**Background**

A regional prosthetic workshop fits about 300 people a year who have lost a leg above the knee. It needs its own modular above-knee leg prosthesis: a right leg for everyday walking, fitted to each wearer and repaired in house. Many wearers are unsure on their feet and fear that the knee will give way.

**Goals**

- Carry a wearer of 100 kg: 1,200 N at the peak of a step, and 60 Nm at the knee.
- Resist at least 40 Nm of buckling torque under 1,200 N, as when the wearer steps on to a knee bent by about 10°.
- Let an unsure wearer keep the knee straight until one hand releases it, with no more than 20 N. The handle must survive a 100 N pull. Other wearers must be able to walk with a free knee.
- Bend to at least 115°, and stay bent while the wearer sits.
- Allow at least 6° of tilt each way above the knee and at the ankle, and free setting of toe-out.
- Stay on the stump without a waist belt.
- Weigh 2.45 kg complete.

**Constraints**

- Reference wearer: knee centre 460 mm above the floor, shoe for a 270 mm foot, and at most 105 mm from the knee centre to the inside of the socket's bottom. Socket and shin length vary with each wearer.
- The knee joint is no wider than 60 mm, to fit under a cosmetic cover.
- Connections follow the workshop's modular stock: 30 mm tube, and four-screw pyramids on a dome of 25 mm radius.
- No power supply.
- Street dust, rain and sweat; not worn for bathing.
- Worn parts can be changed with workshop tools.
- A middle-priced product: cost matters, but after safety.

---

## What a step asks of the leg

Three cases size the leg:

- **Roll-over:** 1,200 N on the tip of the foot's stiff core, 118 mm ahead of the ankle: 1,200 × 0.118 = 142 Nm in the lower shin.
- **Knee held straight or at a stop:** 60 Nm.
- **Stepping on to a bent knee:** with thigh and shin near 400 mm each, a 10° bend puts the joint 400 × sin 5° = 35 mm off the load line. That makes 42 Nm, which fits the 40 Nm asked.

The axle lies 7 mm behind the tube's centre, so a load along the tube pushes the knee straight. That helps standing, but can't save a bent knee.

## Choosing what stops the knee from folding

| Choice | At the brief's limits | Verdict |
|---|---|---|
| Hinge locked for all walking | Holds 60 Nm, but nobody can walk with a free knee | Kept only as an option |
| Four-bar linkage | Its virtual pivot must lie 35 mm behind the joint to hold a 10° bend; past that it folds. Eight bearing places | Loses |
| Hydraulic cylinder | 40 Nm on a 25 mm crank is 1.6 kN on seals that a small workshop can't renew | Loses |
| Single axle with a brake worked by body weight, plus a hand-released lock | One slotted block, dry lining | Chosen |
| Hinged ankle with a bumper | 142 Nm on a 30 mm lever is 4.7 kN on rubber | Loses |
| Solid ankle with a soft heel | No joint to wear | Chosen |

## A brake that weighs the wearer

The 22 mm axle turns with the upper body. It runs in a bronze sleeve inside a slotted steel block. The block rocks on an 8 mm pin, 20 mm ahead of the axle and 15 mm below it. Weight on the axle presses the block's jaw on a wedge, which closes the slot.

The jaw's lever about the pin is 12.7 mm. Weight alone gives 1,200 × 20 / 12.7 = 1.9 kN. As a plain two-sided clamp that is only about 2 × 0.16 × 1,900 × 0.011 = 7 Nm, so the brake has to help itself: buckling torque also rocks the block on to the wedge. I estimate that it slips at 50 Nm with a friction of 0.16. It is sensitive: 34 Nm at 0.15, and from about 0.18 it no longer slips under load.

At 60 Nm the jaw carries (60 + 24) / 0.0127 = 6.6 kN without friction, and the pin about 5.5 kN. The two bronze bushes then see 2,750 / (8 × 10.9) = 32 MPa.

The wedge falls 15° toward the front, so its push closes the slot. An M4 screw draws it forward to take up wear. Disc springs under an M10 × 1 screw hold the slot open until the chosen weight comes on.

## Swinging, sitting and locking

A push rod is pinned 7 mm off the axle's centre and works a coil spring inside the shin. The spring's rate is 20 N/mm. Preloaded by 9 mm it gives 180 N, or 1.3 Nm at the straight knee. At 88° of bend the crank passes centre, and the spring then keeps the shin bent. Short of that it pushes toward straight, but on a level seat the hanging leg outweighs it. I estimate 0.6 kg for the foot, 0.4 m below the knee, and 0.25 kg for tube and clamp, 0.25 m below: together 3 Nm with the shin level. The two come closest at about 65°, with 3 × sin 25° = 1.3 Nm against the spring's 320 N × 3.2 mm = 1.0 Nm, and a shoe adds to the weight.

At full extension a polyurethane pad lands 25.5 mm ahead of the axle: 60 / 0.0255 = 2.35 kN on 382 mm², or 6.2 MPa. A 2 mm gap keeps metal apart. At 130° a spur on each upper cheek lands on the lower body.

The lock is a sprung pawl that drops 2.5 mm behind a tooth on the block. At 60 Nm it carries 3.8 kN. Its spring asks 8 N at the knob to start and 13 N to clear. A set screw can hold it clear for free walking.

The release cord's sheath starts on the knee head and ends on the socket. Both lie on the thigh side, so bending the knee doesn't pull the cord. A slack bow in the sheath leaves room for alignment.

## Tube, pyramids and a short stack

The 30 × 2 mm tube has a section modulus of 1,155 mm³, so roll-over gives 142,000 / 1,155 = 123 MPa. 7075-T6 yields at about 500 MPa, but fatigue where the clamps grip the tube is still open, and the reference tube of 293 mm weighs about 145 g.

The pyramids narrow to an 11 mm square neck. If the neck alone took the load, it would see 60,000 / 222 = 270 MPa at the knee and 142,000 / 222 = 640 MPa at the ankle. That is too much for aluminium, so both are hardened steel, and the ankle's has the smaller reserve. The alignment screws' preload adds about 360 MPa, so the ankle's neck must be worked out for both together, with its notch, before release. The upper one stands directly on the knee head, which brings the socket's inside bottom to 95 mm above the axle.

## Holding on to the stump, and meeting the floor

Suction replaces the belt. The leg's hanging weight, 27 N over about 140 cm², needs only 2 kPa; swinging needs more. A screw-out valve leaves the hole through which the stump is drawn in.

The socket differs for every wearer, so it is printed instead of laminated over a plaster: no mould, and the slots for its three nuts come with the print. Its wall is 4 mm, and 6.5 mm at the seat.

In the foot, a beech keel carries the roll-over, a soft wedge takes the heel strike and canvas belting springs the toes back.

## Materials and processes at 300 a year

| Pieces | Material | Process and what it asks |
|---|---|---|
| Socket, socket end, knee cap, release base and grip | PA12 | Nylon powder printing; no tooling |
| Anchor, knee pyramid, foot adapter | Stainless steel 420 | Investment cast, seats machined, hardened; stock on machined faces |
| Upper and lower body, ankle clamp | Aluminium 7075-T6 | Milled or turned, anodised; the two tube clamps are to be aged on to T73, which the model doesn't specify yet |
| Shin tube | Aluminium 7075-T6 | Sawn to length, anodised |
| Clamp block, wedge, pawl | Steel 42CrMo4 | Milled; the block from bar at 30 HRC, the others hardened afterwards |
| Push rod, plunger, axle screws | Steel 42CrMo4 | Turned |
| Axle, front pin | Stainless steel 420 | Turned, hardened, ground |
| Sleeve, bushes | Phosphor bronze, with graphite in the sleeve | Turned; slot cut last |
| Guide tube; spring plug | Aluminium 6061-T6; brass | Turned |
| Anchor nuts, knobs, brake screw | Stainless steel 303 | Turned |
| Spring cup; side washers | Acetal | Turned; laser-cut |
| Extension pad; stop plate | TPU; stainless steel 304 | Sliced from bar; laser-cut |
| Keel; bolt plate; belting | Beech; S235; canvas | Milled; laser-cut; cut |
| Foot, sole, heel wedge, plug | Polyurethane foam | Moulded, with draft |
| Coil springs | Spring steel | Coiled |

Screws, dowels, inserts, disc springs, the foot bolt's spring washer, the lined rod bush, the valve, and the release cord with its sheath and nipple are bought.

## Putting it together and keeping it running

1. Foam the foot round the keel; add plate, belting, wedge and sole; bolt on the adapter.
2. Build the block with its sleeve and springs, join it to the upper body with the axle, then pin it into the lower body.
3. Fit the guide tube, cup, spring and plug from below.
4. Clamp the tube between ankle and knee.
5. Bond and bolt the anchor to the socket, and mount it on the knee.
6. Fit the cord, align the leg, then set wedge and brake.

Small holes behind the crank pin and the pawl pin let both be driven out, so the knee strips for a new sleeve.

## Check against the brief

| Target | Verdict |
|---|---|
| 1,200 N, 60 Nm | To be tested; the ankle's pyramid, the tube's clamped ends, the beech keel and the printed socket need a fatigue test before anyone wears the leg |
| 40 Nm against buckling | Missed at a friction of 0.15, with 34 Nm; about 50 Nm at 0.16, to be tested |
| Release under 20 N | To be tested; 13 N at the knob, or 16 N along the slanting cord, plus sheath friction, for which only 4 N are left; if the bends take more, the pawl spring must be softer or the sheath run straighter |
| 100 N on the handle | To be tested; about 3 MPa on its end stop |
| Straight or free walking | Met in function: the pawl drops 2.5 mm behind its tooth, or the hold screw clamps it clear; its strength at 3.8 kN belongs to the load test |
| 115° of bend, stays bent | Met: 130°; at a seat's 90° the spring holds only weakly, but the weight of shin and foot keeps the knee bent |
| 6° of tilt, free toe-out | Met: 7° at both ends; the tube turns in its clamp |
| No belt | To be tested on the wearer |
| 2.45 kg | Missed: I estimate 2.8 kg, of which the socket is nearly 1 kg. Saving 0.35 kg there would take over a third of it; does the workshop accept 2.8 kg, or should a dearer carbon-fibre socket be worked out? |
| Knee centre 460 mm, 270 mm shoe | Met: 460 mm; foot 269 mm long |
| 105 mm to the socket's bottom | Met: 95 mm |
| Knee under 60 mm wide | Met: 52.4 mm over the cap's screw heads |
| Modular stock, no power | Met: 30 mm tube, four-screw pyramids on domes of 25 mm radius; nothing is powered |
| Dust, rain and sweat | To be tested; two acetal washers are the brake's only seals, and its slot and the push rod's window leave the lining open, so a shield for them must be designed |
| Workshop repair | Met for the knee, though the sleeve is bonded and must be pressed out; a worn foot is changed whole |
| Middle price | Not costed; the pieces must be priced at 300 a year before the design is settled |

The brake is the weak spot. Its torque depends on friction, and wear lowers it: I expect about 40 Nm to be left after 0.05 mm. The workshop must check it at each service and change the sleeve once it can't be set to hold. That alone doesn't keep a wearer from falling: the block's levers and disc springs must be worked out anew, so that the brake holds 40 Nm at a friction of 0.15, also wet and worn, and still lets go at 0.18. It may then bite earlier in the step, or need a longer block.

The model that follows still has the present brake, which holds up its release.

design.py (build123d, millimetres) builds the pieces and their assembly, and ends with product, the parts list, where each made piece names the folder of its shop programs. Its other words: bodies: what moves as one, the first standing still; joins: how the copies of a body hold; joints: a tree, each at 0 in the pose drawn; after: joints that move first; holds_by: the pair that keeps a setting, or hand, or load; stops: copies that meet at the end of a range; loops: pins that close a linkage; couples: gears, screws, belts and cables; followers: pushed along until they touch; springs: their two ends; cables: drawn only; order: each copy with the way it comes from, and how far; show: about six seconds of the product at work; stands: false if it is held, hung or bolted down; comes_out: pulls right out; along: threaded on before the wire is fixed; in_place: wound, tied or threaded where it sits; carries: the load of its use; yearly: how many are made in a year; spec: the ratings, loads, sizes and flows of such a product; drives: what moves each axis. Part 1 of 2:

FILE: design.py
"""Modular above-knee prosthesis, right leg: socket, braked single-axis knee with lock, shin tube and solid-ankle foot."""

import math
from bisect import bisect
from functools import cache
from itertools import accumulate

from build123d import *


# Heights above the floor. X points forward, Y toward the other leg.
ankle_z = 82  # centre of the ankle's dome
knee_x, knee_z = -7, 460  # the knee axle lies behind the tube
knee_mouth_z = 386
toe_out = 5
knee_range, align_range, brake_range, lock_range = 130, 7, 0.25, 14

# Shin tube and its two clamps: modular 30 mm tube standard
tube_d, tube_wall, clamp_bore = 30, 2, 30.05
lug_reach, lug_w, lug_h, lug_r, lug_fillet = 26, 16, 14, 5, 2.7
pinch_x, pinch_seat, pinch_head_d = 20, 6.5, 9
slit_w, slit_saw_d, slit_x, slit_run = 2, 50, 7, 1
relief_d, relief_z = 4, 21.5  # each slit ends in a drilled hole
lead_in, dowel_bore, punch_d = 0.5, 4.02, 2.5  # the reamed seat of a 4 mm dowel, and the hole through which it is driven out

# Pyramid and receiver: modular four-screw pyramid standard, heights from the dome's centre
dome_r, dome_skirt_r, skirt_fillet, neck_z = 25, 19, 0.4, 23.5
pyramid_w, pyramid_h, pyramid_r, pyramid_angle, neck_fillet = 17, 12, 4.5, 14, 1
receiver_z, receiver_room_r = 18.5, 14.5
align_z, align_pitch, align_back = 30.5, 1.25, 4  # where the M8 screws bear, and how far they are backed off to align

# Ankle clamp, from the dome's centre
ankle_top, ankle_rim, ankle_seat, ankle_ledge, ankle_ledge_d = 68, 2.5, 40, 2.5, 24
ankle_d, ankle_flare_d, ankle_flare = 37, 46, (32, 52)
ankle_lug_turn = -45  # the lug lies between two screws, behind and inside

# Foot: rows of x, y0, y1, z0, z1, height of the widest line, shift of the ridge toward the big toe
foot_top, foot_rim_r = 87, 3
foot_rows = [(-62, -3, 3, 24, 30, 27, 0), (-61, -11, 11, 16, 39, 27, 0), (-56, -24, 24, 7, 56, 26, 0), (-46, -33, 33, 2, 80, 24, 0), (-32, -37, 37, 0, 104, 22, 0),
             (-14, -37, 37, 0, 119, 20, 0), (5, -36, 37, 1, 121, 18, 1), (25, -36, 39, 2, 108, 17, 2), (43, -37, 42, 2, 89, 16, 3), (65, -41, 43, 2, 72, 14, 5),
             (90, -47, 45, 1, 56, 13, 9), (115, -50, 46, 0, 44, 12, 13), (138, -48, 48, 0, 35, 11, 17), (153, -42, 48, 0, 29, 11, 20), (167, -29, 47, 1, 23, 11, 18),
             (180, -14, 44, 2, 19, 11, 11), (189, 2, 40, 5, 15, 11, 4), (193, 16, 32, 8, 13, 11, 0)]
foot_fullness = (2.4, 3.4)  # above and below the widest line: 2 is an ellipse
toes = [(34, 28, 207, 27), (15, 23, 203, 24), (0, 23, 194, 24), (-15, 23, 182, 23), (-30, 23, 168, 21)]  # y, width, tip, height
toe_mid = 10
draft = 1.5

# Inside of the foot
sole_top, belt_t = 7, 3
sole_pads = [(-23, 0, 25), (130, -6, 26), (146, 15, 19)]  # x, y, radius of its corners
keel_heel, keel_belly, keel_tip, keel_w, keel_nose_r = (-33, 52), 72, 118, 41, 7
keel_arch, keel_arch_r = 32, 45
keel_shoulder, keel_instep, keel_groove_r = 74, 36, 4.2
cushion_rear = -42
belt_pads = [(79, -13, 6), (138, -18, 8), (152, 18, 8), (79, 13, 6)]
belt_screws = [(82, -10), (82, 10), (92, 0), (102, -10), (102, 10)]
belt_screw_d, belt_screw_l, belt_pilot_d = 3.5, 16, 2.5
bolt_seat, bolt_well_d, plug_z, plug_h, plug_squeeze = 36, 24, 1.5, 12, 2
bolt_plate_l, bolt_plate_w, bolt_plate_r, bolt_plate_t, bolt_plate_play, bolt_hole_d = 36, 38, 6, 4, 1, 11
bolt_washer = (23, 10.5, 2.5, 2.9)  # DIN 6796: outside, bore, thickness, and its height of 3.2 as the bolt leaves it

# Foot adapter
plate_l, plate_w, plate_t, plate_edge_r = 68, 42, 5, 1.5
pilot_d, pilot_h = 18, 5
adapter_hollow = (27, pilot_d, 9)  # outside, inside, depth
adapter_pin_x, adapter_pin_d, adapter_pin_l, adapter_pin_press = 24, 6, 16, 0.03
bolt_tap, bolt_drill = 14.5, 17  # depths from the pilot's end

# Knee, from the axle
head_w, head_top, head_rear, head_front, head_corner_r, head_edge_r = 48, 22, -6.5, 36, 9, 1.5
cheek_r, cheek_gap, cheek_fillet, cheek_lift = 14.5, 1.2, 4.2, 2.5  # the lift, in degrees, is room for the extension pad to give
spur_reach, spur_top, spur_root_r = 20, 12.5, 3.1
dome_x, dome_z = 15, 11
fork_gap, block_w, washer_t = 28.2, 26, 1
pivot = (20, -15)  # brake pivot, ahead of and below the axle
pin_d, bush_d, bush_flange_d = 8, 10, 13
pin_flat_x, pin_flat_l, pin_flat_r = 3.5, 4, 2
axle_d, axle_hex, axle_hex_d, axle_lead = 22, 17, 19.4, 1.4
axle_head_d, axle_head_t, axle_head_sunk, axle_head_play, axle_screw_l, axle_key = 25, 2.4, 1.5, 0.15, 12, 4
axle_tap, axle_drill = 14.5, 16.5
cap_t, cap_low, cap_crown, cap_play = 2.5, -20, 1, 0.2
cap_screw, cap_ear_r, cap_wing_top, cap_wing_low = (19, 3.5), 5, 29, 36

# Steel top of the knee's head, with its pyramid and the ear for the cord's sheath
lid_t = 3
lid_hollow = (30, 19, 4.5)  # outside, inside, depth
lid_screw_pitch, lid_screw_l, lid_screw_head, lid_spot_d, lid_tap, lid_drill = (24, 35), 10, 9, 10, 8.2, 9.4
ear_mouth, ear_lean, ear_post_t, ear_post_top = (-18, 36.5), 30, 2, 29

# Brake
boss_r, band_r, tooth_end, sleeve_d, sleeve_l, ceiling = 16.5, 14, 104, 24, 27.4, 17.3
nose_top, nose_front, nose_step, chin_front, block_low, block_corner, block_fillet = 11.5, 34, (-4, -10), 31, -21.5, 1, 6.2
nose_hollow, nose_hollow_d, nose_web = (23.5, 0.5), 15, 13
slot_angle, slot_w = -53, 2
jaw_foot, jaw_crown_r, jaw_crown, wedge_angle = (5.5, -20), 14, 8, 15  # where the jaw's crown bears; the wedge falls toward the front
wedge_rear, wedge_slope, wedge_crotch, wedge_front = -3, (0.5, 14), 9, 16
floor_z, sill_x, wedge_screw_z = -29.5, 22.5, -25.8
sill_r, flange_seat_d, chin_bevel, chin_bevel_angle = 3, 13.2, 2, 30  # the fork's root radius, the spot face for a bush's flange, and the block's bevel that clears the radius
# The brake screw stands square to the slot; its heights are from the slot's middle
brake_along, brake_screw_top, brake_screw_l, brake_screw_key, brake_mouth, brake_tap_low, brake_drill_low = 17, 23.7, 5, 5, (10.2, 25.5), 17.5, 16
brake_disc, brake_discs, brake_room_d, brake_room_low = (8, 3.2, 0.5, 0.63), 8, 8.2, 11.5  # DIN 2093: outside, bore, thickness, and its height of 0.7 as the screw leaves it
plunger_d, plunger_head_d, plunger_head_t, plunger_guide_l, plunger_bore = 3, 8, 1.5, 5.6, 3.1

# Extension stop
pad_x, pad_l, pad_r, pad_t, pad_gap, pad_bulge = 25.5, 15, 3.1, 5, 2, 1.1
stop_plate_t, stop_plate_play = 1, 0.2

# Extension assist
crank_r, crank_angle, crank_pin_l, crank_slot_w, crank_slot_r, crank_slot_angle, crank_floor = 7, 190, 32, 5, 1, 200, 2.7
rod_l, rod_d, rod_eye_d, rod_eye_w, rod_ball_d, rod_end, rod_fillet = 38, 4, 7.6, 4.4, 7.9, 3.3, 1.6
rod_bush_d, rod_bush_l = 5, 4  # wrapped bush, ISO 3547
window, window_w, window_top = (-9.5, 8.2), 5.5, -4
rod_way, rod_way_w = (-2.5, 10.3), 8.6
guide_x, guide_top, guide_d, guide_bore, guide_l, guide_thread = 6, -33.5, 22, 16.5, 85, 15.5  # M22 x 1 outside, M18 x 1.5 inside
guide_pilot_d, guide_pilot_l, guide_seat_l, guide_relief, guide_tap = 21, 6.5, 12, 2, 6.5
guide_screw_z, guide_screw_seat, guide_screw_head_d = -36.3, 16, 8
cup_rim, cup_floor, cup_skirt, cup_bore, cup_seat_d = 1.5, 7, 11, 13.4, 8
spring_plug_l, spring_plug_boss, spring_plug_key = 8, (7.6, 4), 5

# Lock
lock_angle, pawl_reach, pawl_rise, pawl_play = 6, 14, 15.6, 0.1
pawl_l, pawl_r, pawl_w, pawl_throat, pawl_fillet, pawl_bore = 24, 3.5, 8, 2.3, 1.6, 4.04
notch_w, notch_r, notch_root_r = 14, 2.5, 1
pocket_w, pocket_top, pocket_front = 8.5, 25.2, 19.5
pawl_spring_x, pawl_spring_top, pawl_spring_seat, pawl_spring_room = 5.5, 29.2, 1.8, 6.4
pawl_pin_l, pawl_pin_sunk, pawl_pin_tap = 28, 6.5, 7.8
hold_screw = (8.5, 19.3)
knob_d, knob_l, knob_stem_d, knob_stem_l, knob_bore, knob_groove_d, knob_groove_w = 8, 6, 7, 10.5, 4.2, 6.4, 2

# Lower knee body, from the mouth of its clamp
knee_seat, neck_d, collar_d, neck_step, cone_z, cone_angle = 29, 35, 38, (30, 33), 42.5, 35
lower_corner_r, lower_side_x, lower_cheek_r, lower_cheek_rear = 4, 1, 1.5, 3.5

# Springs: wire, outside diameter, active coils, free length
extension_spring, pawl_spring = (2.5, 13, 17, 71), (1, 6, 5, 12.2)
extension_spring_l = 62

# Socket: rows of z, x0, x1, y0, y1, and the brim's height at every 30 degrees from the front
socket_rows = [(508, -19, 35, -27, 27), (514, -26, 41, -35, 33), (523, -30, 54, -40, 43), (533, -32, 77, -47, 56), (550, -33, 91, -52, 65), (585, -36, 98, -58, 71),
               (622, -41, 105, -67, 76), (660, -51, 107, -75, 79), (720, -65, 104, -89, 76), (780, -81, 96, -105, 68), (822, -93, 87, -116, 62), (850, -104, 88, -123, 68),
               (875, -108, 88, -125, 69), (900, -106, 86, -120, 65), (925, -101, 84, -109, 60)]
brim = [873, 862, 849, 844, 848, 855, 867, 887, 906, 913, 903, 885]
brim_flare = [0, 0, 6, 9, 14, 20, 15, 0, 0, 0, 0, 0]  # the roll in the groin and the seat under the ischium
brim_roll, brim_turn, brim_waist, seat_wall = 18, 75, 130, 6.5
socket_fullness, socket_step = 2.3, 622
socket_wall, end_wall, bond, lap, lap_blend, end_floor = 4, 2, 0.2, 38, 20, 513
bowl_z, bowl_centre, bowl_power, stem_power = 555, (14, 0), 1.9, 1.15
stem_reach, stem_waist, stem_back, stem_hollow_d, stem_floor = 37, 29, 3, 28, 6
anchor_d, anchor_top, anchor_neck_bore, anchor_pilot = 40, 536, 36, 2
anchor_throat, anchor_throat_top, anchor_flare = 22.2, 29.5, 25
arm_reach, arm_w, arm_t, arm_root_r, arm_hub_d, arm_hole = 36, 22, 5, 2.5, 46, (6.4, 28)
anchor_nut_d, anchor_nut_l, anchor_flange_d, anchor_flange_w, anchor_flange_t = 10, 8, 22, 20, 2.5
anchor_screw_l, anchor_key_hole = 16, 7

# Suction valve, low on the socket's inner wall
valve_angle, valve_z, valve_lean, valve_sunk = 105, 599, 8, 0.6
valve_d, valve_pitch, valve_seat_d, valve_seat_l, valve_flange_d, valve_flange_t, valve_head_t = 24, 1.5, 28, 5.5, 31, 2.5, 6

# Lock release on the socket's outer wall
release_angle, release_z, release_lean, release_pad = 261, 837, 14, 2.5
release_w, release_l, release_t, release_cover = 15, 20, 5.5, 3
release_key_w, release_pitch, release_travel = 7, 7, 7
grip_l, grip_h, grip_t, grip_drop, grip_bend_r = 46, 8, 9, 17.5, 110
cord_d, cord_x, cord_z, nipple_d, nipple_l, nipple_eye = 1.2, -9, 3.5, 5, 7, 2
sheath_d, sheath_stop_d, sheath_stop_l, sheath_stop_foot, sheath_drop = 3, 6.5, 8, 10.5, 36
sheath_way = [(152, 545, 17), (156, 590, 10), (174, 635, 3), (200, 680, 3), (228, 725, 3), (246, 765, 3)]  # angle, height and distance from the wall


def polar(r, angle, centre=(0, 0)):
    return centre[0] + r * math.cos(math.radians(angle)), centre[1] + r * math.sin(math.radians(angle))


def turned(point, angle):
    return polar(point[1], angle + 90, polar(point[0], angle))


def tan(angle):
    return math.tan(math.radians(angle))


# Places that follow from the sizes
pivot_span, pivot_angle = math.hypot(*pivot), math.degrees(math.atan2(pivot[1], pivot[0]))
pawl_pin = turned((pawl_reach, pawl_rise), lock_angle)
pawl_tail = (pawl_pin[0] - pawl_l, pawl_pin[1])
cord_y = pawl_w / 2 + knob_stem_l + knob_l / 2
crank = polar(crank_r, crank_angle)
ball_z = crank[1] - math.sqrt(rod_l**2 - (guide_x - crank[0]) ** 2)
rod_lean = math.degrees(math.asin((guide_x - crank[0]) / rod_l))
axle_end = head_w / 2 - axle_head_sunk
axle_height = knee_z - knee_mouth_z
align_r = pyramid_w / 2 - (neck_z + pyramid_h - align_z) * tan(pyramid_angle)
tube_l = knee_mouth_z + knee_seat - ankle_z - ankle_seat
brake_seat = brake_screw_top - brake_screw_l - brake_discs * brake_disc[3]
plunger_tip = (plunger_d - slot_w) / 2  # the centre of its round end
pad_top = nose_top + pad_t + stop_plate_t
lid_top = head_top + lid_t
lid_spot_z = lid_top + (lid_spot_d - lid_screw_head) / 2
lid_screws = [(dome_x + u * lid_screw_pitch[0] / 2, v * lid_screw_pitch[1] / 2) for u in (-1, 1) for v in (-1, 1)]
lower_front = pivot[0] + pivot_span - cheek_r - cheek_gap
cheek_hollow = polar(pivot_span, pivot_angle + cheek_lift)
pawl_spring_z = pawl_pin[1] + pawl_r - pawl_spring_seat
pawl_spring_l = pawl_spring_top - pawl_spring_z
spring_plug_z = ball_z - cup_floor - extension_spring_l
anchor_x, anchor_z = knee_x + dome_x, knee_z + dome_z
belt_top = sole_top + belt_t
keel_under = [keel_heel, (-bolt_plate_l / 2 - bolt_plate_play, bolt_seat), (keel_arch, bolt_seat), (keel_belly, belt_top)]
slant = Plane((0, 0, 0), x_dir=(pivot[0], 0, pivot[1]), z_dir=(-pivot[1], 0, pivot[0]))  # x runs from the axle to the brake pivot
crank_plane = Plane.XY.rotated((0, 90 - crank_slot_angle, 0))  # its z points out of the push rod's slot
notch_plane = Plane.XY.rotated((0, -lock_angle, 0))
slot_plane = Plane.XY.rotated((0, -slot_angle, 0))  # x runs out along the brake's slot
ear_place = Location((ear_mouth[0], cord_y, ear_mouth[1]), (0, -ear_lean, 0)) * Pos(0, 0, sheath_stop_l / 2)  # the sheath's end; z points into the sheath
BASE, HANG = (Align.CENTER, Align.CENTER, Align.MIN), (Align.CENTER, Align.CENTER, Align.MAX)


def side(y):
    """The side view's plane at y; its normal points outward, to -Y."""
    return Plane.XZ.offset(-y)


def lathe(points, axis=Axis.Z):
    """A round body from its half section (radius, length)."""
    with BuildPart() as part:
        with BuildSketch(Plane.XZ if axis == Axis.Z else Plane.XY):
            with BuildLine():
                Polyline(*points, close=True)
            make_face()
        revolve(axis=axis)
    return part.part


def hull(pads):
    """The outline that a band takes round circles (x, y, radius), given anticlockwise."""
    ways = [math.degrees(math.atan2(b[1] - a[1], b[0] - a[0]) - math.acos((a[2] - b[2]) / math.dist(a[:2], b[:2]))) for a, b in zip(pads, pads[1:] + pads[:1])]
    with BuildSketch() as sketch:
        with BuildLine():
            for k, (pad, after) in enumerate(zip(pads, pads[1:] + pads[:1])):
                CenterArc(pad[:2], pad[2], ways[k - 1], (ways[k] - ways[k - 1]) % 360)
                Line(polar(pad[2], ways[k], pad), polar(after[2], ways[k], after))
        make_face()
    return sketch.sketch


def near(sketch, *points):
    return [sketch.vertices().sort_by_distance((*p, 0))[0] for p in points]


def drilled(d, depth, tap_d=0, tap_depth=0):
    """A blind hole below z = 0 that ends in the drill's point, with a wider threaded or reamed length at its mouth."""
    mouth = [(tap_d / 2, 0), (tap_d / 2, -tap_depth), (d / 2, -tap_depth)] if tap_d else [(d / 2, 0)]
    return lathe([(0, 0), *mouth, (d / 2, -depth), (0, -depth - d / 2 / tan(59))])


def smooth(rows, t):
    """The row at t, on curves that pass through the given rows and never overshoot them."""
    k = min(max(bisect([r[0] for r in rows], t) - 1, 0), len(rows) - 2)
    rates = [[(v - u) / (b[0] - a[0]) for u, v in zip(a[1:], b[1:])] for a, b in zip(rows, rows[1:])]
    slopes = [[2 * p * q / (p + q) if p * q > 0 else 0 for p, q in zip(rates[max(i - 1, 0)], rates[min(i, len(rates) - 1)])] for i in (k, k + 1)]
    h = rows[k + 1][0] - rows[k][0]
    s = (t - rows[k][0]) / h
    return [(1 + 2 * s) * (1 - s) ** 2 * a + s * (1 - s) ** 2 * h * p + s * s * (3 - 2 * s) * b + s * s * (s - 1) * h * q for a, b, p, q in zip(rows[k][1:], rows[k + 1][1:], *slopes)]


# ---------------------------------------------------------------- Foot

def section(x, y0, y1, z0, z1, mid, ridge, fullness):
    """An outline across the foot, widest at the height mid."""
    y, half, edges = (y0 + y1) / 2, (y1 - y0) / 2, []
    for high, power, shift in zip((z1 - mid, z0 - mid), fullness, (ridge, 0)):
        lean = min(tan(draft) * abs(high), 0.6 * half)
        turns = [k * math.pi / 400 for k in range(401)]
        rise = [math.sin(t) ** (2 / power) if 0 < k < 400 else 0 for k, t in enumerate(turns)]
        fine = [Vector(x, y + shift * r**3 + (half - lean * r) * math.copysign(abs(math.cos(t)) ** (2 / power), math.cos(t)), mid + high * r) for t, r in zip(turns, rise)]
        run = [0, *accumulate((b - a).length for a, b in zip(fine, fine[1:]))]
        spots = [(bisect(run, s := run[-1] * k / 12) - 1, s) for k in range(1, 12)]
        points = [fine[0], *(fine[i] + (fine[i + 1] - fine[i]) * ((s - run[i]) / (run[i + 1] - run[i])) for i, s in spots), fine[-1]]
        ways = [Vector(0, -lean, way * high).normalized() * (run[-1] / 12) for way in (1, -1)]
        edges.append(Edge.make_spline(points, ways, parameters=list(range(13)), scale=False))
    return Wire(edges)


def body(rows, fullness, count):
    """A smooth solid along X through the rows, lofted at even steps."""
    run = [0, *accumulate(math.hypot(b[0] - a[0], max(abs(v - u) for u, v in zip(a[1:5], b[1:5]))) for a, b in zip(rows, rows[1:]))]
    table = [(s, *row) for s, row in zip(run, rows)]
    return Solid.make_loft([section(*smooth(table, run[-1] * k / (count - 1)), fullness) for k in range(count)])


def toe(y, width, tip, height):
    """A toe: a root inside the forefoot, a knuckle, and a round tip."""
    low, nail, end = 2, height - 4, 0.5 * width
    rows = [(tip - 2.8 * width, y - width / 4, y + width / 4, toe_mid - 4, height - 2, toe_mid, 0), (tip - 2 * width, y - 0.42 * width, y + 0.42 * width, low + 1, height + 1, toe_mid, 0),
            (tip - 1.2 * width, y - width / 2, y + width / 2, low - 1, height - 1, toe_mid, 0)]
    for f in (1, 0.95, 0.85, 0.7, 0.5, 0.3, 0.1):
        rows.append((tip - end + end * math.sqrt(1 - f * f), y - f * width / 2, y + f * width / 2, toe_mid + f * (low - toe_mid), toe_mid + f * (nail - toe_mid), toe_mid, 0))
    return body(rows, (2.4, 2.6), 18)


@cache
def foot_body():
    return body(foot_rows, foot_fullness, 36)


@cache
def foot_skin():
    with BuildPart() as part:
        add(foot_body())
        split(bisect_by=Plane.XY.offset(foot_top), keep=Keep.BOTTOM)
        fillet(part.faces().filter_by(Plane.XY).sort_by(Axis.Z)[-1].edges(), foot_rim_r)
        for sizes in toes:
            add(toe(*sizes))
    return part.part


def sole_room():
    with BuildPart() as part:
        with BuildSketch(Plane.XY.offset(sole_top)):
            add(hull(sole_pads))
        extrude(amount=-sole_top - 2, taper=-draft)
    return part.part


def cushion_body():
    """The wedge under the keel's arch, with draft on its flanks."""
    with BuildPart() as part:
        with BuildSketch(Plane.XY.offset(sole_top)):
            with Locations((cushion_rear, 0)):
                SlotOverall(2 * keel_tip, keel_w, align=(Align.MIN, Align.CENTER))
        extrude(amount=keel_shoulder, taper=draft)
        with BuildSketch(Plane.XZ) as sketch:
            Polygon((keel_belly + belt_t * tan(draft), sole_top), *keel_under[::-1], (cushion_rear, keel_heel[1]), (cushion_rear, sole_top), align=None)
            fillet(near(sketch, keel_under[2]), keel_arch_r)
        extrude(amount=keel_w, both=True, mode=Mode.INTERSECT)
    return part.part


def belt_room():
    with BuildPart() as part:
        with BuildSketch(Plane.XY.offset(sole_top)):
            add(hull([(x - (8 if x < keel_tip else 0), y, r + bond) for x, y, r in belt_pads]))
        extrude(amount=belt_t)
    return part.part


def keel_top():
    with BuildSketch() as sketch:
        SlotOverall(-2 * keel_heel[0], keel_w)
    return sketch.sketch


def keel_side():
    nose = (keel_tip - keel_nose_r, belt_top + keel_nose_r)
    with BuildSketch() as sketch:
        with BuildLine():
            Polyline(polar(keel_nose_r, 55, nose), (keel_instep, keel_shoulder), (keel_heel[0], keel_shoulder), *keel_under, (keel_tip, belt_top), (keel_tip, nose[1]))
            CenterArc(nose, keel_nose_r, 0, 55)
        make_face()
        fillet(near(sketch, keel_under[2]), keel_arch_r)
        with Locations(polar(keel_nose_r + 2.5, 10, nose)):  # a groove keys the foam to the tip
            Circle(keel_groove_r, mode=Mode.SUBTRACT)
    return sketch.sketch


@cache
def keel_body():
    with BuildPart() as part:
        with BuildSketch(Plane.XZ):
            add(keel_side())
        extrude(amount=keel_w / 2, both=True)
        with BuildSketch():
            with Locations((keel_heel[0], 0)):
                Rectangle(keel_w / 2, keel_w, align=(Align.MIN, Align.CENTER))
            add(keel_top(), mode=Mode.SUBTRACT)
        extrude(amount=foot_top, mode=Mode.SUBTRACT)
        with BuildSketch(Plane.XY.offset(keel_shoulder)):
            add(keel_top())
        extrude(amount=foot_top - keel_shoulder)
    return part.part


def make_keel():
    """Solid across its whole width, with the grain along the foot. A flat for the bolt plate runs into one wide arch: 1,200 N on the tip give 2.4 MPa across the grain."""
    with BuildPart() as part:
        add(keel_body())
        with Locations((0, 0, foot_top)):
            Hole(bolt_hole_d / 2)
            Hole(pilot_d / 2 + 0.1, pilot_h + 2)
            with Locations((adapter_pin_x, 0)):
                add(drilled(adapter_pin_d + 0.1, adapter_pin_l - plate_t + 2), mode=Mode.SUBTRACT)
        with Locations(*[Location((x, y, belt_top), (180, 0, 0)) for x, y in belt_screws]):
            add(drilled(belt_pilot_d, belt_screw_l - belt_t), mode=Mode.SUBTRACT)
    return part.part


def make_bolt_plate():
    """It spreads the foot bolt's 10 kN over the keel at 8 MPa. Only wood lies between it and the adapter, so the bolt can always be drawn up again."""
    with BuildPart() as part:
        with BuildSketch():
            RectangleRounded(bolt_plate_l, bolt_plate_w, bolt_plate_r)
        extrude(amount=bolt_plate_t)
        Hole(bolt_hole_d / 2)
    return part.part


@cache
def make_foot():
    """Polyurethane foam, moulded round the keel; wedge, belting and sole go in from below."""
    with BuildPart() as part:
        add(foot_skin())
        for room in (sole_room(), belt_room(), cushion_body(), keel_body()):
            add(room, mode=Mode.SUBTRACT)
    return part.part


def make_heel_wedge():
    with BuildPart() as part:
        add(cushion_body())
        with BuildSketch(Plane.XZ):  # room for the bolt plate
            with Locations((0, bolt_seat - bolt_plate_t)):
                Trapezoid(bolt_plate_l + 4 * bolt_plate_play, 2 * bolt_plate_t, 90 - 2 * draft, rotation=180, align=(Align.CENTER, Align.MAX))
        extrude(amount=keel_w, both=True, mode=Mode.SUBTRACT)
        Cone(bolt_well_d / 2, bolt_well_d / 2 + foot_top * tan(draft), foot_top, align=BASE, mode=Mode.SUBTRACT)
    return part.part


@cache
def make_sole():
    with BuildPart() as part:
        add(foot_body())
        add(sole_room(), mode=Mode.INTERSECT)
        Cone(bolt_well_d / 2, bolt_well_d / 2 + foot_top * tan(draft), foot_top, align=BASE, mode=Mode.SUBTRACT)
    return part.part


def make_sole_plug():  # its taper holds it in the bolt's well
    r = (bolt_well_d + plug_squeeze) / 2
    with BuildPart() as part:
        Cone(r, r + plug_h * tan(draft), plug_h, align=BASE)
    return part.part


def make_toe_belting():  # three plies of canvas
    with BuildPart() as part:
        with BuildSketch():
            add(hull(belt_pads))
            with Locations(*belt_screws):
                Circle(belt_screw_d / 2 + 0.25, mode=Mode.SUBTRACT)
        extrude(amount=belt_t)
    return part.part


# ---------------------------------------------------------------- Pyramids, receivers and tube clamps

def pyramid(base_z):
    """The pyramid on its dome, about the dome's centre, standing on base_z."""
    with BuildPart() as part:
        with BuildSketch(Plane.XZ):
            with BuildLine():
                rim, crown = (dome_skirt_r, math.sqrt(dome_r**2 - dome_skirt_r**2)), (math.sqrt(dome_r**2 - neck_z**2), neck_z)
                Polyline(crown, (0, neck_z), (0, base_z), (dome_skirt_r, base_z), rim)
                RadiusArc(crown, rim, dome_r)
            make_face()
        revolve()
        with BuildSketch(Plane.XY.offset(neck_z + pyramid_h)):
            RectangleRounded(pyramid_w, pyramid_w, pyramid_r)
        extrude(amount=-pyramid_h, taper=pyramid_angle)
        fillet([e for e in part.edges().filter_by_position(Axis.Z, neck_z - 0.01, neck_z + 0.01) if not e.is_closed], neck_fillet)
    return part.part


def dome_hollow(outside, inside, depth):
    """A ring under the dome that saves weight, and leaves it solid under the pyramid's neck."""
    return lathe([(inside / 2, 0), (outside / 2, 0), (outside / 2, depth), (inside / 2, depth)])


def align_places(first=0):
    """Where the four screws bear on the pyramid's faces; z points outward along each screw."""
    return [Rot(0, 0, first + 90 * k) * Location((align_r, 0, align_z), (0, 90 + pyramid_angle, 0)) for k in range(4)]


def receiver_cuts(first=0):
    """The hollow seat and the four M8 holes."""
    with BuildPart() as part:
        Sphere(dome_r, rotation=(0, 0, first + 45))
        with Locations(*align_places(first)):
            Cylinder(4, 20, align=BASE)
    return part.part


def lug_plan(d):
    with BuildSketch() as sketch:
        Circle(d / 2)
        Rectangle(lug_reach, lug_w, align=(Align.MAX, Align.CENTER))
        fillet([v for v in sketch.vertices() if -lug_reach + 1 < v.X < 0], lug_fillet)
    return sketch.sketch


def lug(way, d):
    """The pinch lug behind a clamp of diameter d, whose mouth is z = 0 and whose bore runs along way."""
    with BuildPart() as part:
        extrude(lug_plan(d), amount=way * lug_h)
        fillet(part.edges().filter_by(Axis.Y).group_by(Axis.X)[0], lug_r)
    return part.part


def lug_cuts(way):
    """The sawn slit, the hole in which it ends, and the hole of the M5 pinch screw."""
    with BuildPart() as part:
        with BuildSketch(Plane.XZ):
            with Locations((-slit_x - slit_saw_d / 2, 0)):
                SlotCenterToCenter(2 * slit_run, slit_saw_d, rotation=90)
        extrude(amount=slit_w / 2, both=True)
        with Locations(Location((0, 0, way * relief_z), (0, -90, 0))):
            Cylinder(relief_d / 2, lug_reach, align=BASE)
        for d, y, depth in ((5, 0, -lug_w), (5.5, 0, lug_w), (pinch_head_d, -pinch_seat, lug_w)):
            with BuildSketch(side(y)):
                with Locations((-pinch_x, way * lug_h / 2)):
                    Circle(d / 2)
            extrude(amount=depth)
    return part.part


def adapter_casting(stock=0.0):
    """The foot adapter before its holes, with stock on its underside and its pilot."""
    low = foot_top - ankle_z
    with BuildPart() as part:
        with BuildSketch(Plane.XY.offset(low + plate_t)):
            SlotOverall(plate_l, plate_w)
        extrude(amount=-plate_t - stock)
        fillet(part.edges().group_by(Axis.Z)[-1], plate_edge_r)
        add(pyramid(low + plate_t))
        fillet([e for e in part.edges().filter_by_position(Axis.Z, low + plate_t - 0.01, low + plate_t + 0.01) if e.is_closed], skirt_fillet)
        with Locations((0, 0, low)):
            Cylinder(pilot_d / 2 + stock, pilot_h + stock, align=HANG)
    return part.part


def make_foot_adapter():
    low = foot_top - ankle_z
    with BuildPart() as part:
        add(adapter_casting())
        chamfer(part.edges().group_by(Axis.Z)[0], lead_in)
        with Locations(Location((0, 0, low - pilot_h), (180, 0, 0))):  # M10 foot bolt standard
            add(drilled(8.5, bolt_drill, 10, bolt_tap), mode=Mode.SUBTRACT)
        with Locations((0, 0, low)):
            add(dome_hollow(*adapter_hollow), mode=Mode.SUBTRACT)
        with Locations((adapter_pin_x, 0, low + plate_t)):
            Hole((adapter_pin_d - adapter_pin_press) / 2)
    return part.part


def ankle_outside():
    """Half section of the ankle clamp's flare, from its foot upward."""
    return [(ankle_flare_d / 2 - 2, receiver_z), (ankle_flare_d / 2, receiver_z + 2), (ankle_flare_d / 2, ankle_flare[0]), (ankle_d / 2, ankle_flare[1])]


def make_ankle_clamp():
    bore, ledge, mouth = clamp_bore / 2, ankle_seat - ankle_ledge, ankle_top + ankle_rim
    with BuildPart() as part:
        add(lathe([(0, receiver_z), *ankle_outside(), (ankle_d / 2, ankle_top), (ankle_d / 2 - ankle_rim, mouth), (0, mouth)]))
        with Locations((0, 0, ankle_top)):
            add(lug(-1, ankle_d))
            add(lug_cuts(-1), mode=Mode.SUBTRACT)
        add(lathe([(0, 0), (receiver_room_r, 0), (receiver_room_r, ledge), (ankle_ledge_d / 2, ledge), (ankle_ledge_d / 2, ankle_seat), (bore, ankle_seat),
                   (bore, mouth - lead_in), (bore + lead_in, mouth), (0, mouth)]), mode=Mode.SUBTRACT)
        add(receiver_cuts(-ankle_lug_turn), mode=Mode.SUBTRACT)
    return part.part


def make_shin_tube():
    with BuildPart() as part:
        Cylinder(tube_d / 2, tube_l, align=BASE)
        chamfer(part.edges().filter_by(GeomType.CIRCLE), lead_in)
        Hole(tube_d / 2 - tube_wall)
    return part.part


# ---------------------------------------------------------------- Knee: upper body and lock

def head_plan(front, width, radius):
    with BuildSketch() as sketch:
        with Locations((front, 0)):
            Rectangle(front - head_rear, width, align=(Align.MAX, Align.CENTER))
        fillet(sketch.vertices().group_by(Axis.X)[-1], radius)
    return sketch.sketch


def upper_side():
    """The upper cheek: round the axle, then over the lower fork's boss. Its spur lands flat on the back of the lower cheek at full flexion, with 62 MPa at 60 Nm."""
    clear = pivot_span - cheek_r
    joint, arch = polar(cheek_r, pivot_angle + cheek_lift), polar(clear, 90, cheek_hollow)
    root, tip = (turned((lower_cheek_rear, -reach), -knee_range) for reach in (math.sqrt(cheek_r**2 - lower_cheek_rear**2), spur_reach))
    with BuildSketch() as sketch:
        with BuildLine():
            ThreePointArc(root, (0, -cheek_r), joint)
            RadiusArc(joint, arch, clear)
            Polyline(arch, (head_front, arch[1]), (head_front, head_top), (head_rear, head_top), (head_rear, spur_top), (tip[0], spur_top), tip, root)
        make_face()
        fillet(near(sketch, (head_rear, spur_top)), cheek_fillet)
        fillet(near(sketch, root), spur_root_r)
    return sketch.sketch


def cap_side(grow=0.0):
    """The side view of the knee cap's wings, with the ear round its screw."""
    far, low, high = head_front + 10, cap_low + cap_ear_r, head_top + cap_ear_r
    return hull([(x, z, cap_ear_r + grow) for x, z in (cap_screw, (cap_wing_low, low), (far, low), (far, high), (cap_wing_top, high))])


def pawl_pocket():
    with BuildSketch() as sketch:
        with Locations((pocket_front - head_front / 2, 0)):
            SlotOverall(head_front, pocket_w)
    return sketch.sketch


def axle_key_corners(play=0.0):
    """A hexagon with one corner cut off: the axle goes in one way only, with its crank behind."""
    r, first = axle_hex / 2 - play, crank_angle - 180
    return [polar(r / math.cos(math.radians(15)), first + 15), *(polar(r / math.cos(math.radians(30)), first + 60 * k) for k in range(1, 6)), polar(r / math.cos(math.radians(15)), first - 15)]


def pad_plan(grow=0.0):
    with BuildSketch() as sketch:
        with Locations((pad_x, 0)):
            RectangleRounded(pad_l + 2 * grow, block_w + 2 * grow, pad_r + grow)
    return sketch.sketch


@cache
def make_upper_body():
    half = head_w / 2
    with BuildPart() as part:
        with BuildSketch(Plane.XZ):
            add(upper_side())
        extrude(amount=half, both=True)
        for y in (-half, half - cap_t):  # recesses for the cap's wings
            with BuildSketch(side(y)):
                add(cap_side(cap_play))
            extrude(amount=-cap_t, mode=Mode.SUBTRACT)
        with BuildSketch():
            with Locations((head_front, 0)):
                Rectangle(head_corner_r, head_w, align=(Align.MAX, Align.CENTER))
            add(head_plan(head_front, head_w - 2 * cap_t, head_corner_r), mode=Mode.SUBTRACT)
        extrude(amount=head_top, both=True, mode=Mode.SUBTRACT)
        with Locations(*[(x, y, head_top) for x, y in lid_screws]):
            add(drilled(3.3, lid_drill, 4, lid_tap), mode=Mode.SUBTRACT)
        with Locations(slant.location * Pos(0, 0, ceiling), Pos(0, 0, nose_top + pad_gap)):  # the fork: its ceiling is slanted over the block's boss, and level over its nose
            Box(3 * head_w, fork_gap, head_w, align=HANG, mode=Mode.SUBTRACT)
        # The axle: a round seat outside, a hexagon inside, and a recess for each screw head
        with BuildSketch(Plane.XZ):
            Circle(axle_d / 2)
        extrude(amount=half, mode=Mode.SUBTRACT)
        with Locations(Location((0, axle_head_play - axle_end, 0), (90, 0, 0))):
            Cone(axle_d / 2, axle_d / 2 + lead_in, lead_in, align=HANG, mode=Mode.SUBTRACT)
        with BuildSketch(Plane.XZ):
            Polygon(*axle_key_corners(), align=None)
        extrude(amount=-half, mode=Mode.SUBTRACT)
        for y, way in ((axle_head_play - axle_end, 1), (axle_end, -1)):  # the outer screw seats on the axle, so that it can't pinch the fork
            with BuildSketch(side(y)):
                Circle(axle_head_d / 2 + 0.15)
            extrude(amount=way * half, mode=Mode.SUBTRACT)
        with BuildSketch(Plane.XZ):
            with Locations(cap_screw):
                Circle(2)
        extrude(amount=half, both=True, mode=Mode.SUBTRACT)
        # The lock and the extension pad
        extrude(pawl_pocket(), amount=head_top, mode=Mode.SUBTRACT)
        extrude(pad_plan(pad_bulge), amount=pad_top, mode=Mode.SUBTRACT)
        with Locations(Location((pawl_pin[0], half, pawl_pin[1]), (-90, 0, 0))):
            add(drilled(3.8, pawl_pin_sunk + pawl_pin_l + 1, dowel_bore, pawl_pin_sunk + pawl_pin_l), mode=Mode.SUBTRACT)
            add(drilled(4.2, pawl_pin_tap + 1.2, 5, pawl_pin_tap), mode=Mode.SUBTRACT)
            Cylinder(punch_d / 2, head_w, align=HANG, mode=Mode.SUBTRACT)
        with Locations(Location((hold_screw[0], -half, hold_screw[1]), (90, 0, 0))):
            Cylinder(1.5, half, align=HANG, mode=Mode.SUBTRACT)
            Cylinder(1.7, half - fork_gap / 2, align=HANG, mode=Mode.SUBTRACT)
    return part.part


def ear_side():
    """A post that rises between the dome and the inner knob, and carries the sheath's seat so far over that knob that the cord's eye and ferrule rise freely."""
    cup = [polar(u * sheath_stop_d / 2, ear_lean, polar(v * sheath_stop_l, 90 + ear_lean, ear_mouth)) for u, v in ((1, 1), (-1, 1), (-1, 0), (1, 0))]
    nape, throat = (head_rear + ear_post_t, ear_post_top + ear_post_t), (head_rear, ear_post_top - ear_post_t)
    with BuildSketch() as sketch:
        Polygon((head_rear, head_top), (nape[0], head_top), nape, *cup, throat, align=None)
        fillet(near(sketch, nape, throat), ear_post_t)
        fillet(near(sketch, *cup[:3]), 1)
    return sketch.sketch


def lid_casting(stock=0.0):
    """The knee's pyramid before it is machined, with stock on its underside."""
    with BuildPart() as part:
        with BuildSketch(Plane.XY.offset(lid_top)):
            add(head_plan(head_front, head_w, head_corner_r))
        extrude(amount=-lid_t - stock)
        fillet(part.edges().group_by(Axis.Z)[-1].sort_by(Axis.X)[1:], head_edge_r)
        with Locations((dome_x, 0, dome_z)):
            add(pyramid(lid_top - dome_z))
        fillet([e for e in part.edges().filter_by_position(Axis.Z, lid_top - 0.01, lid_top + 0.01) if e.is_closed], skirt_fillet)
        with BuildSketch(side(cord_y)):
            add(ear_side())
        extrude(amount=sheath_stop_d / 2, both=True)
    return part.part


def make_knee_pyramid():
    """Hardened steel: the four alignment screws press on it with 9 kN each, and its neck sees 360 MPa from them and 175 more at 60 Nm. Four M4 screws hold it on the upper body."""
    with BuildPart() as part:
        add(lid_casting())
        with Locations(*[(x, y, lid_spot_z) for x, y in lid_screws]):
            Cylinder(lid_spot_d / 2, dome_r, align=BASE, mode=Mode.SUBTRACT)
            CounterSinkHole(2.25, lid_spot_d / 2, counter_sink_angle=90)
        # The hollow, room for the pawl and its spring, and the sheath's seat
        with Locations((dome_x, 0, head_top)):
            add(dome_hollow(*lid_hollow), mode=Mode.SUBTRACT)
        extrude(pawl_pocket(), amount=pocket_top, mode=Mode.SUBTRACT)
        with Locations((pawl_spring_x, 0, 0)):
            Cylinder(pawl_spring_room / 2, pawl_spring_top, align=BASE, mode=Mode.SUBTRACT)
        with Locations(ear_place):
            Cylinder(cord_d / 2 + 0.4, sheath_stop_l, mode=Mode.SUBTRACT)
            with Locations((0, 0, sheath_stop_l / 2)):
                add(drilled(sheath_d + 0.4, sheath_stop_l / 2), mode=Mode.SUBTRACT)
    return part.part


def make_knee_cap():
    front, middle = head_front + cap_t, (head_top + cap_low) / 2
    with BuildPart() as part:
        for z, crown in ((cap_low, 0), (middle, cap_crown), (head_top - cap_play, 0)):
            with BuildSketch(Plane.XY.offset(z)):
                add(head_plan(front + crown, head_w, head_corner_r + cap_t))
        loft()
        fillet([e for k in (0, -1) for e in part.edges().group_by(Axis.Z)[k] if e.center().X > head_rear + 1], head_edge_r)
        extrude(head_plan(head_front + cap_play, head_w - 2 * cap_t, head_corner_r), amount=head_w, both=True, mode=Mode.SUBTRACT)
        with BuildSketch(Plane.XZ):
            add(cap_side())
            with Locations(cap_screw):
                Circle(2.25, mode=Mode.SUBTRACT)
            with Locations(cheek_hollow):
                Circle(pivot_span - cheek_r, mode=Mode.SUBTRACT)
        extrude(amount=head_w, both=True, mode=Mode.INTERSECT)
    return part.part


def make_extension_pad():
    """Polyurethane of 95 Shore A, as wide as the block, with room to bulge. 60 Nm press it with 6 MPa and it gives 1 degree; metal meets at 3.5."""
    with BuildPart() as part:
        extrude(pad_plan(), amount=pad_t)
    return part.part


def make_stop_plate():
    """A shim that lies flat on the floor of the pad's recess. It is chosen in steps of 0.1, so that the pawl just drops when the knee is straight."""
    with BuildPart() as part:
        extrude(pad_plan(pad_bulge - stop_plate_play), amount=stop_plate_t)
    return part.part


def pawl_side():
    """About its pin: a hub, a nose that drops into the block's notch, and a tail to the knob."""
    nose, under = pawl_play - pawl_reach, band_r - pawl_rise
    throat = [turned(p, lock_angle) for p in ((0, under), (nose, under), (nose, pawl_throat), (pawl_r - pawl_l - 1, pawl_throat))]
    with BuildSketch() as sketch:
        Polygon((0, pawl_r), (-pawl_l, pawl_r), *throat[::-1], align=None)
        with Locations((0, 0), (-pawl_l, 0)):
            Circle(pawl_r)
        fillet(near(sketch, throat[2], turned((-pawl_r, under), lock_angle), turned((pawl_r - pawl_l, pawl_throat), lock_angle)), pawl_fillet)
        fillet(near(sketch, throat[1]), notch_root_r + pawl_play)
    return sketch.sketch


def make_pawl():
    """Its pin lies above the foot of the nose's flank, so that load can't lift the nose. The knob lifts at 8 N, and the nose is clear at 13 N and 10 degrees."""
    with BuildPart() as part:
        with BuildSketch(Plane.XZ):
            add(pawl_side())
            Circle(pawl_bore / 2, mode=Mode.SUBTRACT)
            with Locations((-pawl_l, 0)):
                Circle(2, mode=Mode.SUBTRACT)
        extrude(amount=pawl_w / 2, both=True)
        with Locations((pawl_spring_x - pawl_pin[0], 0, pawl_r)):
            Cylinder(pawl_spring_room / 2, pawl_spring_seat, align=HANG, mode=Mode.SUBTRACT)
    return part.part


def knob_section():
    r, stem, groove, end = knob_d / 2, knob_stem_d / 2, knob_groove_d / 2, knob_stem_l + knob_l
    near_side, far_side = (knob_stem_l + (knob_l + way * knob_groove_w) / 2 for way in (-1, 1))
    return [(stem, 0), (stem, knob_stem_l - lead_in), (r, knob_stem_l), (r, near_side), (groove, near_side), (groove, far_side), (r, far_side), (r, end)]


def make_lock_knob():
    """A sleeve that an M4 screw clamps to the pawl. A finger lifts the outer one; the cord's crimped eye lies in the groove of the inner one."""
    with BuildPart() as part:
        add(lathe([(0, 0), *knob_section(), (0, knob_stem_l + knob_l)]))
        Hole(knob_bore / 2)
    return part.part


# ---------------------------------------------------------------- Knee: axle and brake

def axle_section():
    r, small, shoulder, end = axle_d / 2 - 0.01, axle_hex_d / 2, fork_gap / 2, axle_end - 0.2
    return [(r - lead_in, -axle_end), (r, lead_in - axle_end), (r, shoulder - lead_in), (r - lead_in, shoulder), (small, shoulder), (small, end - axle_lead), (small - axle_lead, end)]


def make_axle():
    with BuildPart() as part:
        add(lathe([(0, -axle_end), *axle_section(), (0, axle_end - 0.2)], Axis.Y))
        with BuildSketch(side(fork_gap / 2)):
            Circle(axle_d)
            Polygon(*axle_key_corners(0.02), align=None, mode=Mode.SUBTRACT)
        extrude(amount=-axle_end, mode=Mode.SUBTRACT)
        with BuildSketch(Plane(crank_plane.location * Plane.YZ.location)):  # the push rod's slot
            with Locations((0, crank_floor)):
                RectangleRounded(crank_slot_w, axle_d, crank_slot_r, align=(Align.CENTER, Align.MIN))
        extrude(amount=axle_d, both=True, mode=Mode.SUBTRACT)
        with Locations(Location((0, -axle_end, 0), (90, 0, 0)), Location((0, axle_end - 0.2, 0), (-90, 0, 0))):
            add(drilled(6.8, axle_drill, 8, axle_tap), mode=Mode.SUBTRACT)
        with Locations(Location((crank[0], -axle_end, crank[1]), (90, 0, 0))):
            add(drilled(3.8, crank_pin_l + 1.5, dowel_bore, crank_pin_l + 0.3), mode=Mode.SUBTRACT)
            Cylinder(punch_d / 2, head_w, align=HANG, mode=Mode.SUBTRACT)
    return part.part


def axle_screw_section():
    r = axle_head_d / 2
    return [(3.2, -axle_screw_l), (4, 0.8 - axle_screw_l), (4, -2.5), (3.2, -2.5), (3.2, 0), (r, 0), (r, axle_head_sunk), (r - 3, axle_head_t)]


def make_axle_screw():
    with BuildPart() as part:
        add(lathe([(0, -axle_screw_l), *axle_screw_section(), (0, axle_head_t)]))
        with Locations((0, 0, axle_head_t)):
            add(drilled(axle_key, axle_head_t + 0.8), mode=Mode.SUBTRACT)
        with BuildSketch(Plane.XY.offset(axle_head_t)):
            RegularPolygon(axle_key / 2 + 0.02, 6, major_radius=False)
        extrude(amount=-axle_head_t, mode=Mode.SUBTRACT)
    return part.part


def make_side_washer():  # it sits on the end of the brake sleeve
    with BuildPart() as part:
        Cylinder(cheek_r, washer_t, align=BASE)
        Hole(sleeve_d / 2 + 0.05)
    return part.part


def block_side():
    """A nose for the pad and the pivot, a boss that ends in the lock's tooth, a thin band round the axle, and a crowned jaw that bears on the wedge."""
    centre = polar(jaw_crown_r, 90 - wedge_angle, jaw_foot)
    leave = math.degrees(math.atan2(centre[1], centre[0]) - math.acos((band_r - jaw_crown_r) / math.hypot(*centre)))
    heel, tip = polar(jaw_crown_r, leave, centre), polar(jaw_crown_r, jaw_crown - 90 - wedge_angle, centre)
    nape, tooth = (math.sqrt(boss_r**2 - nose_top**2), nose_top), polar(boss_r, tooth_end)
    band = [polar(band_r, tooth_end + math.degrees(math.acos(band_r / boss_r))), (-band_r, 0), polar(band_r, leave)]
    chin, lip, brow = (chin_front, block_low), (chin_front, nose_step[1]), (nose_front, nose_top)
    with BuildSketch() as sketch:
        with BuildLine():
            ThreePointArc(nape, (0, boss_r), tooth)
            Line(tooth, band[0])
            ThreePointArc(*band)
            Line(band[-1], heel)
            ThreePointArc(heel, jaw_foot, tip)
            Polyline(tip, (block_low / tan(slot_angle), block_low), chin, lip, (nose_front, nose_step[0]), brow, nape)
        make_face()
        fillet(near(sketch, nape, lip), block_fillet)
        fillet(near(sketch, brow, chin), block_corner)
    return sketch.sketch


def brake_cuts():
    """The brake's slot and the push rod's window, through block and sleeve."""
    with BuildPart() as part:
        with BuildSketch(Plane.XZ):
            Rectangle(2 * boss_r, slot_w, rotation=slot_angle, align=(Align.MIN, Align.CENTER))
        extrude(amount=block_w, both=True)
        with BuildSketch(Plane.XY.offset(window_top)):
            with Locations((sum(window) / 2, 0)):
                SlotOverall(window[1] - window[0], window_w)
        extrude(amount=floor_z)
    return part.part


def notch_plan():
    with BuildSketch() as sketch:
        RectangleRounded(boss_r, notch_w, notch_r, align=(Align.MIN, Align.CENTER))
    return sketch.sketch


def notch_room():
    """The lock's notch, with a round root under its tooth."""
    with BuildPart() as part:
        with BuildSketch(Plane.XY.offset(band_r)):
            add(notch_plan())
        extrude(amount=boss_r)
        fillet(part.edges().group_by(Axis.Z)[0], notch_root_r)
    return notch_plane.location * part.part

def make_clamp_block():
    """Weight on the axle rocks it on to the wedge, which shuts the slot. With 1,200 N on the knee and a friction of 0.16 it slips at about 50 Nm.

    The jaw bears 12.7 from the pivot: on the greased wedge, the brake's self-servo gain stays under 1 up to a friction of 0.18, and it lets go when the weight comes off.
    The thin band and the wide slot follow 0.15 of wear in the sleeve, which takes 2.9 of the wedge's draw.
    """
    with BuildPart() as part:
        with BuildSketch(Plane.XZ):
            add(block_side())
            Circle(sleeve_d / 2, mode=Mode.SUBTRACT)
            with Locations(pivot):
                Circle(pin_d / 2, mode=Mode.SUBTRACT)
        extrude(amount=block_w / 2, both=True)
        add(brake_cuts(), mode=Mode.SUBTRACT)
        add(notch_room(), mode=Mode.SUBTRACT)
        with BuildSketch(Plane.YZ):  # the chin's edges clear the fork's root radius
            Polygon((block_w / 2 - chin_bevel, block_low), (block_w / 2, block_low), (block_w / 2, block_low + chin_bevel * tan(chin_bevel_angle)), align=None)
            mirror(about=Plane.YZ)
        extrude(amount=chin_front, mode=Mode.SUBTRACT)
        for d, low in (brake_mouth, (10, brake_tap_low), (9, brake_drill_low), (brake_room_d, brake_room_low), (plunger_bore, 0)):  # M10 x 1, the disc springs' room and the plunger's way
            with Locations(slot_plane.location * Pos(brake_along, 0, low)):
                Cylinder(d / 2, nose_front, align=BASE, mode=Mode.SUBTRACT)
        with Locations(Location((chin_front, 0, pivot[1]), (0, 90, 0))):
            Cylinder(2, chin_front - pivot[0], align=HANG, mode=Mode.SUBTRACT)
        for way in (-1, 1):  # two hollows save weight
            with BuildSketch(side(way * nose_web / 2)):
                with Locations(nose_hollow):
                    Circle(nose_hollow_d / 2)
            extrude(amount=-way * block_w, mode=Mode.SUBTRACT)
    return part.part


def make_brake_sleeve():
    """Swing bearing and brake lining in one. It runs dry, and is changed when the brake can no longer be set to hold."""
    bore, r, end = axle_d / 2 + 0.015, sleeve_d / 2 - 0.02, sleeve_l / 2
    with BuildPart() as part:
        add(lathe([(r, -end), (r, end), (bore + 0.3, end), (bore, end - 0.3), (bore, 0.3 - end), (bore + 0.3, -end)], Axis.Y))
        add(brake_cuts(), mode=Mode.SUBTRACT)
    return part.part


def brake_screw_section():
    return [(4.3, 0), (5, -0.7), (5, 0.7 - brake_screw_l), (4.3, -brake_screw_l)]


def make_brake_screw():
    """A turn and a fifth put 0 to 350 N on the disc springs: the brake then bites at 240 to 640 N, and is set to half the wearer's weight."""
    with BuildPart() as part:
        add(lathe([(0, 0), *brake_screw_section(), (0, -brake_screw_l)]))
        Hole(brake_screw_key / 2)
        with BuildSketch():
            RegularPolygon(brake_screw_key / 2 + 0.02, 6, major_radius=False)
        extrude(amount=-brake_screw_l, mode=Mode.SUBTRACT)
    return part.part


def plunger_section():
    """From the centre of its round end up to the seat of the disc springs, and on to the end of the stem that guides them in their bores."""
    r, head, seat = plunger_d / 2, plunger_head_d / 2, brake_seat - plunger_tip
    return [(r, 0), (r, seat - plunger_head_t), (head, seat - plunger_head_t), (head, seat), (r, seat), (r, seat + plunger_guide_l)]


def make_brake_plunger():
    section = plunger_section()
    with BuildPart() as part:
        with BuildSketch(Plane.XZ):
            with BuildLine():
                Polyline(*section, (0, section[-1][1]), (0, -plunger_d / 2))
                CenterArc((0, 0), plunger_d / 2, -90, 90)
            make_face()
        revolve()
    return part.part


def pin_section():
    r, end = pin_d / 2 - 0.01, head_w / 2
    return [(r - lead_in, -end), (r, lead_in - end), (r, end - lead_in), (r - lead_in, end)]


def make_front_pin():
    """The set screw's flat faces forward, where bending is nil, and runs out in round shoulders."""
    with BuildPart() as part:
        add(lathe([(0, -head_w / 2), *pin_section(), (0, head_w / 2)]))
        with BuildSketch(Plane.XZ):
            with Locations((pin_flat_x, 0)):
                RectangleRounded(pin_d, pin_flat_l + 2 * pin_flat_r, pin_flat_r, align=(Align.MIN, Align.CENTER))
        extrude(amount=pin_d, both=True, mode=Mode.SUBTRACT)
    return part.part


def bush_section():
    r, length = bush_d / 2 + 0.015, (head_w - fork_gap) / 2
    return [(bush_flange_d / 2, -washer_t), (bush_flange_d / 2, 0), (r, 0), (r, length - 0.8), (r - 0.3, length)]


def make_bush():
    with BuildPart() as part:
        add(lathe([(0, -washer_t), *bush_section(), (0, bush_section()[-1][1])]))
        Hole(pin_d / 2 + 0.015)
    return part.part


def wedge_side():
    """Its slope meets the jaw when the block has rocked through its range. It leans forward by more than the angle of friction, so that its push shuts the slot."""
    foot = turned((jaw_foot[0] - pivot[0], jaw_foot[1] - pivot[1]), brake_range)
    top = [(x, pivot[1] + foot[1] - (x - pivot[0] - foot[0]) * tan(wedge_angle - brake_range) - floor_z) for x in wedge_slope[::-1]]
    with BuildSketch() as sketch:
        Polygon((wedge_rear, 0), (wedge_front, 0), (wedge_front, top[0][1]), *top, align=None)
    return sketch.sketch


def wedge_fork():
    with BuildSketch() as sketch:
        with Locations((wedge_crotch, 0)):
            SlotOverall(block_w, rod_way_w, align=(Align.MAX, Align.CENTER))
    return sketch.sketch


def make_brake_wedge():
    """Its greased prongs straddle the push rod and reach 8.5 behind the jaw. An M4 screw draws it forward, by 4 at most, until the sleeve only just runs free."""
    with BuildPart() as part:
        with BuildSketch(Plane.XZ):
            add(wedge_side())
        extrude(amount=block_w / 2, both=True)
        extrude(wedge_fork(), amount=-floor_z, mode=Mode.SUBTRACT)
        with Locations(Location((wedge_front, 0, wedge_screw_z - floor_z), (0, 90, 0))):
            Hole(2)
    return part.part


# ---------------------------------------------------------------- Knee: extension assist and lower body

def rod_outline():
    """The push rod's section: an eye, a shank and a ball."""
    with BuildSketch() as sketch:
        Rectangle(rod_d, rod_l, align=(Align.CENTER, Align.MAX))
        Circle(rod_eye_d / 2)
        with Locations((0, -rod_l)):
            Circle(rod_ball_d / 2)
        fillet([v for v in sketch.vertices() if abs(abs(v.X) - rod_d / 2) < 0.01], rod_fillet)
        split(bisect_by=Plane.XZ.offset(-rod_end), keep=Keep.TOP)
    return sketch.sketch


def make_push_rod():
    with BuildPart() as part:
        with BuildSketch(Plane.XZ):
            add(rod_outline())
            split(bisect_by=Plane.YZ)
        revolve()
        for y in (-rod_eye_w / 2, rod_eye_w / 2 + rod_d):
            with BuildSketch(side(y)):
                Circle(rod_eye_d)
            extrude(amount=rod_d, mode=Mode.SUBTRACT)
        with BuildSketch(Plane.XZ):
            Circle(rod_bush_d / 2)
        extrude(amount=rod_d, both=True, mode=Mode.SUBTRACT)
    return part.part


def make_rod_bush():
    """It runs dry on the crank pin, since grease would reach the brake. It is drawn with its oversize for the press fit."""
    with BuildPart() as part:
        Cylinder(rod_bush_d / 2 + 0.015, rod_bush_l)
        Hole(2.02)
    return part.part


def make_spring_cup():  # about the centre of the rod's ball
    r, low, lift = guide_bore / 2 - 0.1, -cup_floor - cup_skirt, (cup_seat_d - rod_ball_d) / 2
    with BuildPart() as part:
        add(lathe([(0, cup_rim), (r - lead_in, cup_rim), (r, cup_rim - lead_in), (r, low), (cup_bore / 2, low), (cup_bore / 2, -cup_floor), (0, -cup_floor)]))
        with Locations((0, 0, lift)):
            Sphere(cup_seat_d / 2, mode=Mode.SUBTRACT)
            Cylinder(cup_seat_d / 2, cup_rim, align=BASE, mode=Mode.SUBTRACT)
    return part.part


def guide_section():
    pilot, r, groove, relief = guide_pilot_d / 2 - 0.02, guide_d / 2, guide_d / 2 - 0.75, -guide_seat_l - guide_relief
    return [(pilot - lead_in, 0), (pilot, -lead_in), (pilot, -guide_pilot_l), (r, pilot - r - guide_pilot_l), (r, -guide_seat_l),
            (groove, -guide_seat_l), (groove, relief), (r - 0.1, relief), (r - 0.1, -guide_l)]


def make_guide_tube():
    """It is screwed up against its shoulder in the lower body, and the guide screw locks it. The M18 x 1.5 thread ends before the plug can press the spring solid."""
    with BuildPart() as part:
        add(lathe([*guide_section(), (9, -guide_l), (9, guide_thread - guide_l), (guide_bore / 2, guide_thread - guide_l), (guide_bore / 2, 0)]))
    return part.part


def spring_plug_section():
    r, h = spring_plug_boss[0] / 2, spring_plug_boss[1]
    return [(r - lead_in, h), (r, h - lead_in), (r, 0), (8, 0), (9, -1), (9, 1 - spring_plug_l), (8, -spring_plug_l)]


def make_spring_plug():
    with BuildPart() as part:
        add(lathe([(0, spring_plug_boss[1]), *spring_plug_section(), (0, -spring_plug_l)]))
        Hole(spring_plug_key / 2)
        with BuildSketch():
            RegularPolygon(spring_plug_key / 2 + 0.02, 6, major_radius=False)
        extrude(amount=spring_plug_l, both=True, mode=Mode.SUBTRACT)
    return part.part


def coil(sizes, fitted):
    with BuildPart() as part:
        Cylinder(sizes[1] / 2, fitted, align=BASE)
        Hole(sizes[1] / 2 - sizes[0])
    return part.part


def make_extension_spring():
    return coil(extension_spring, extension_spring_l)


def make_pawl_spring():
    return coil(pawl_spring, pawl_spring_l)


def lower_side():
    """The lower cheek, from the axle: round the brake pivot, then hollow under the upper cheek."""
    hollow = cheek_r + cheek_gap
    boss, horn = pivot_span - hollow, (lower_cheek_rear, -math.sqrt(hollow**2 - lower_cheek_rear**2))
    with BuildSketch() as sketch:
        with BuildLine():
            RadiusArc(horn, polar(hollow, pivot_angle), -hollow)
            RadiusArc(polar(hollow, pivot_angle), polar(boss, 0, pivot), boss)
            Polyline(polar(boss, 0, pivot), (pivot[0] + boss, -axle_height), (-head_w, -axle_height), (-head_w, floor_z), (lower_cheek_rear, floor_z), horn)
        make_face()
        fillet(near(sketch, horn), lower_cheek_r)
    return sketch.sketch


def lower_plan():
    front, y = knee_x + lower_front - lower_corner_r, head_w / 2 - lower_corner_r
    return hull([(0, 0, collar_d / 2), (lower_side_x, -y, lower_corner_r), (front, -y, lower_corner_r), (front, y, lower_corner_r), (lower_side_x, y, lower_corner_r)])


def lower_outside(r):
    """Half section of the neck, and of the cone under the fork out to the radius r."""
    return [(neck_d / 2, neck_step[0]), (collar_d / 2, neck_step[1]), (collar_d / 2, cone_z), (r, cone_z + (r - collar_d / 2) * tan(cone_angle))]
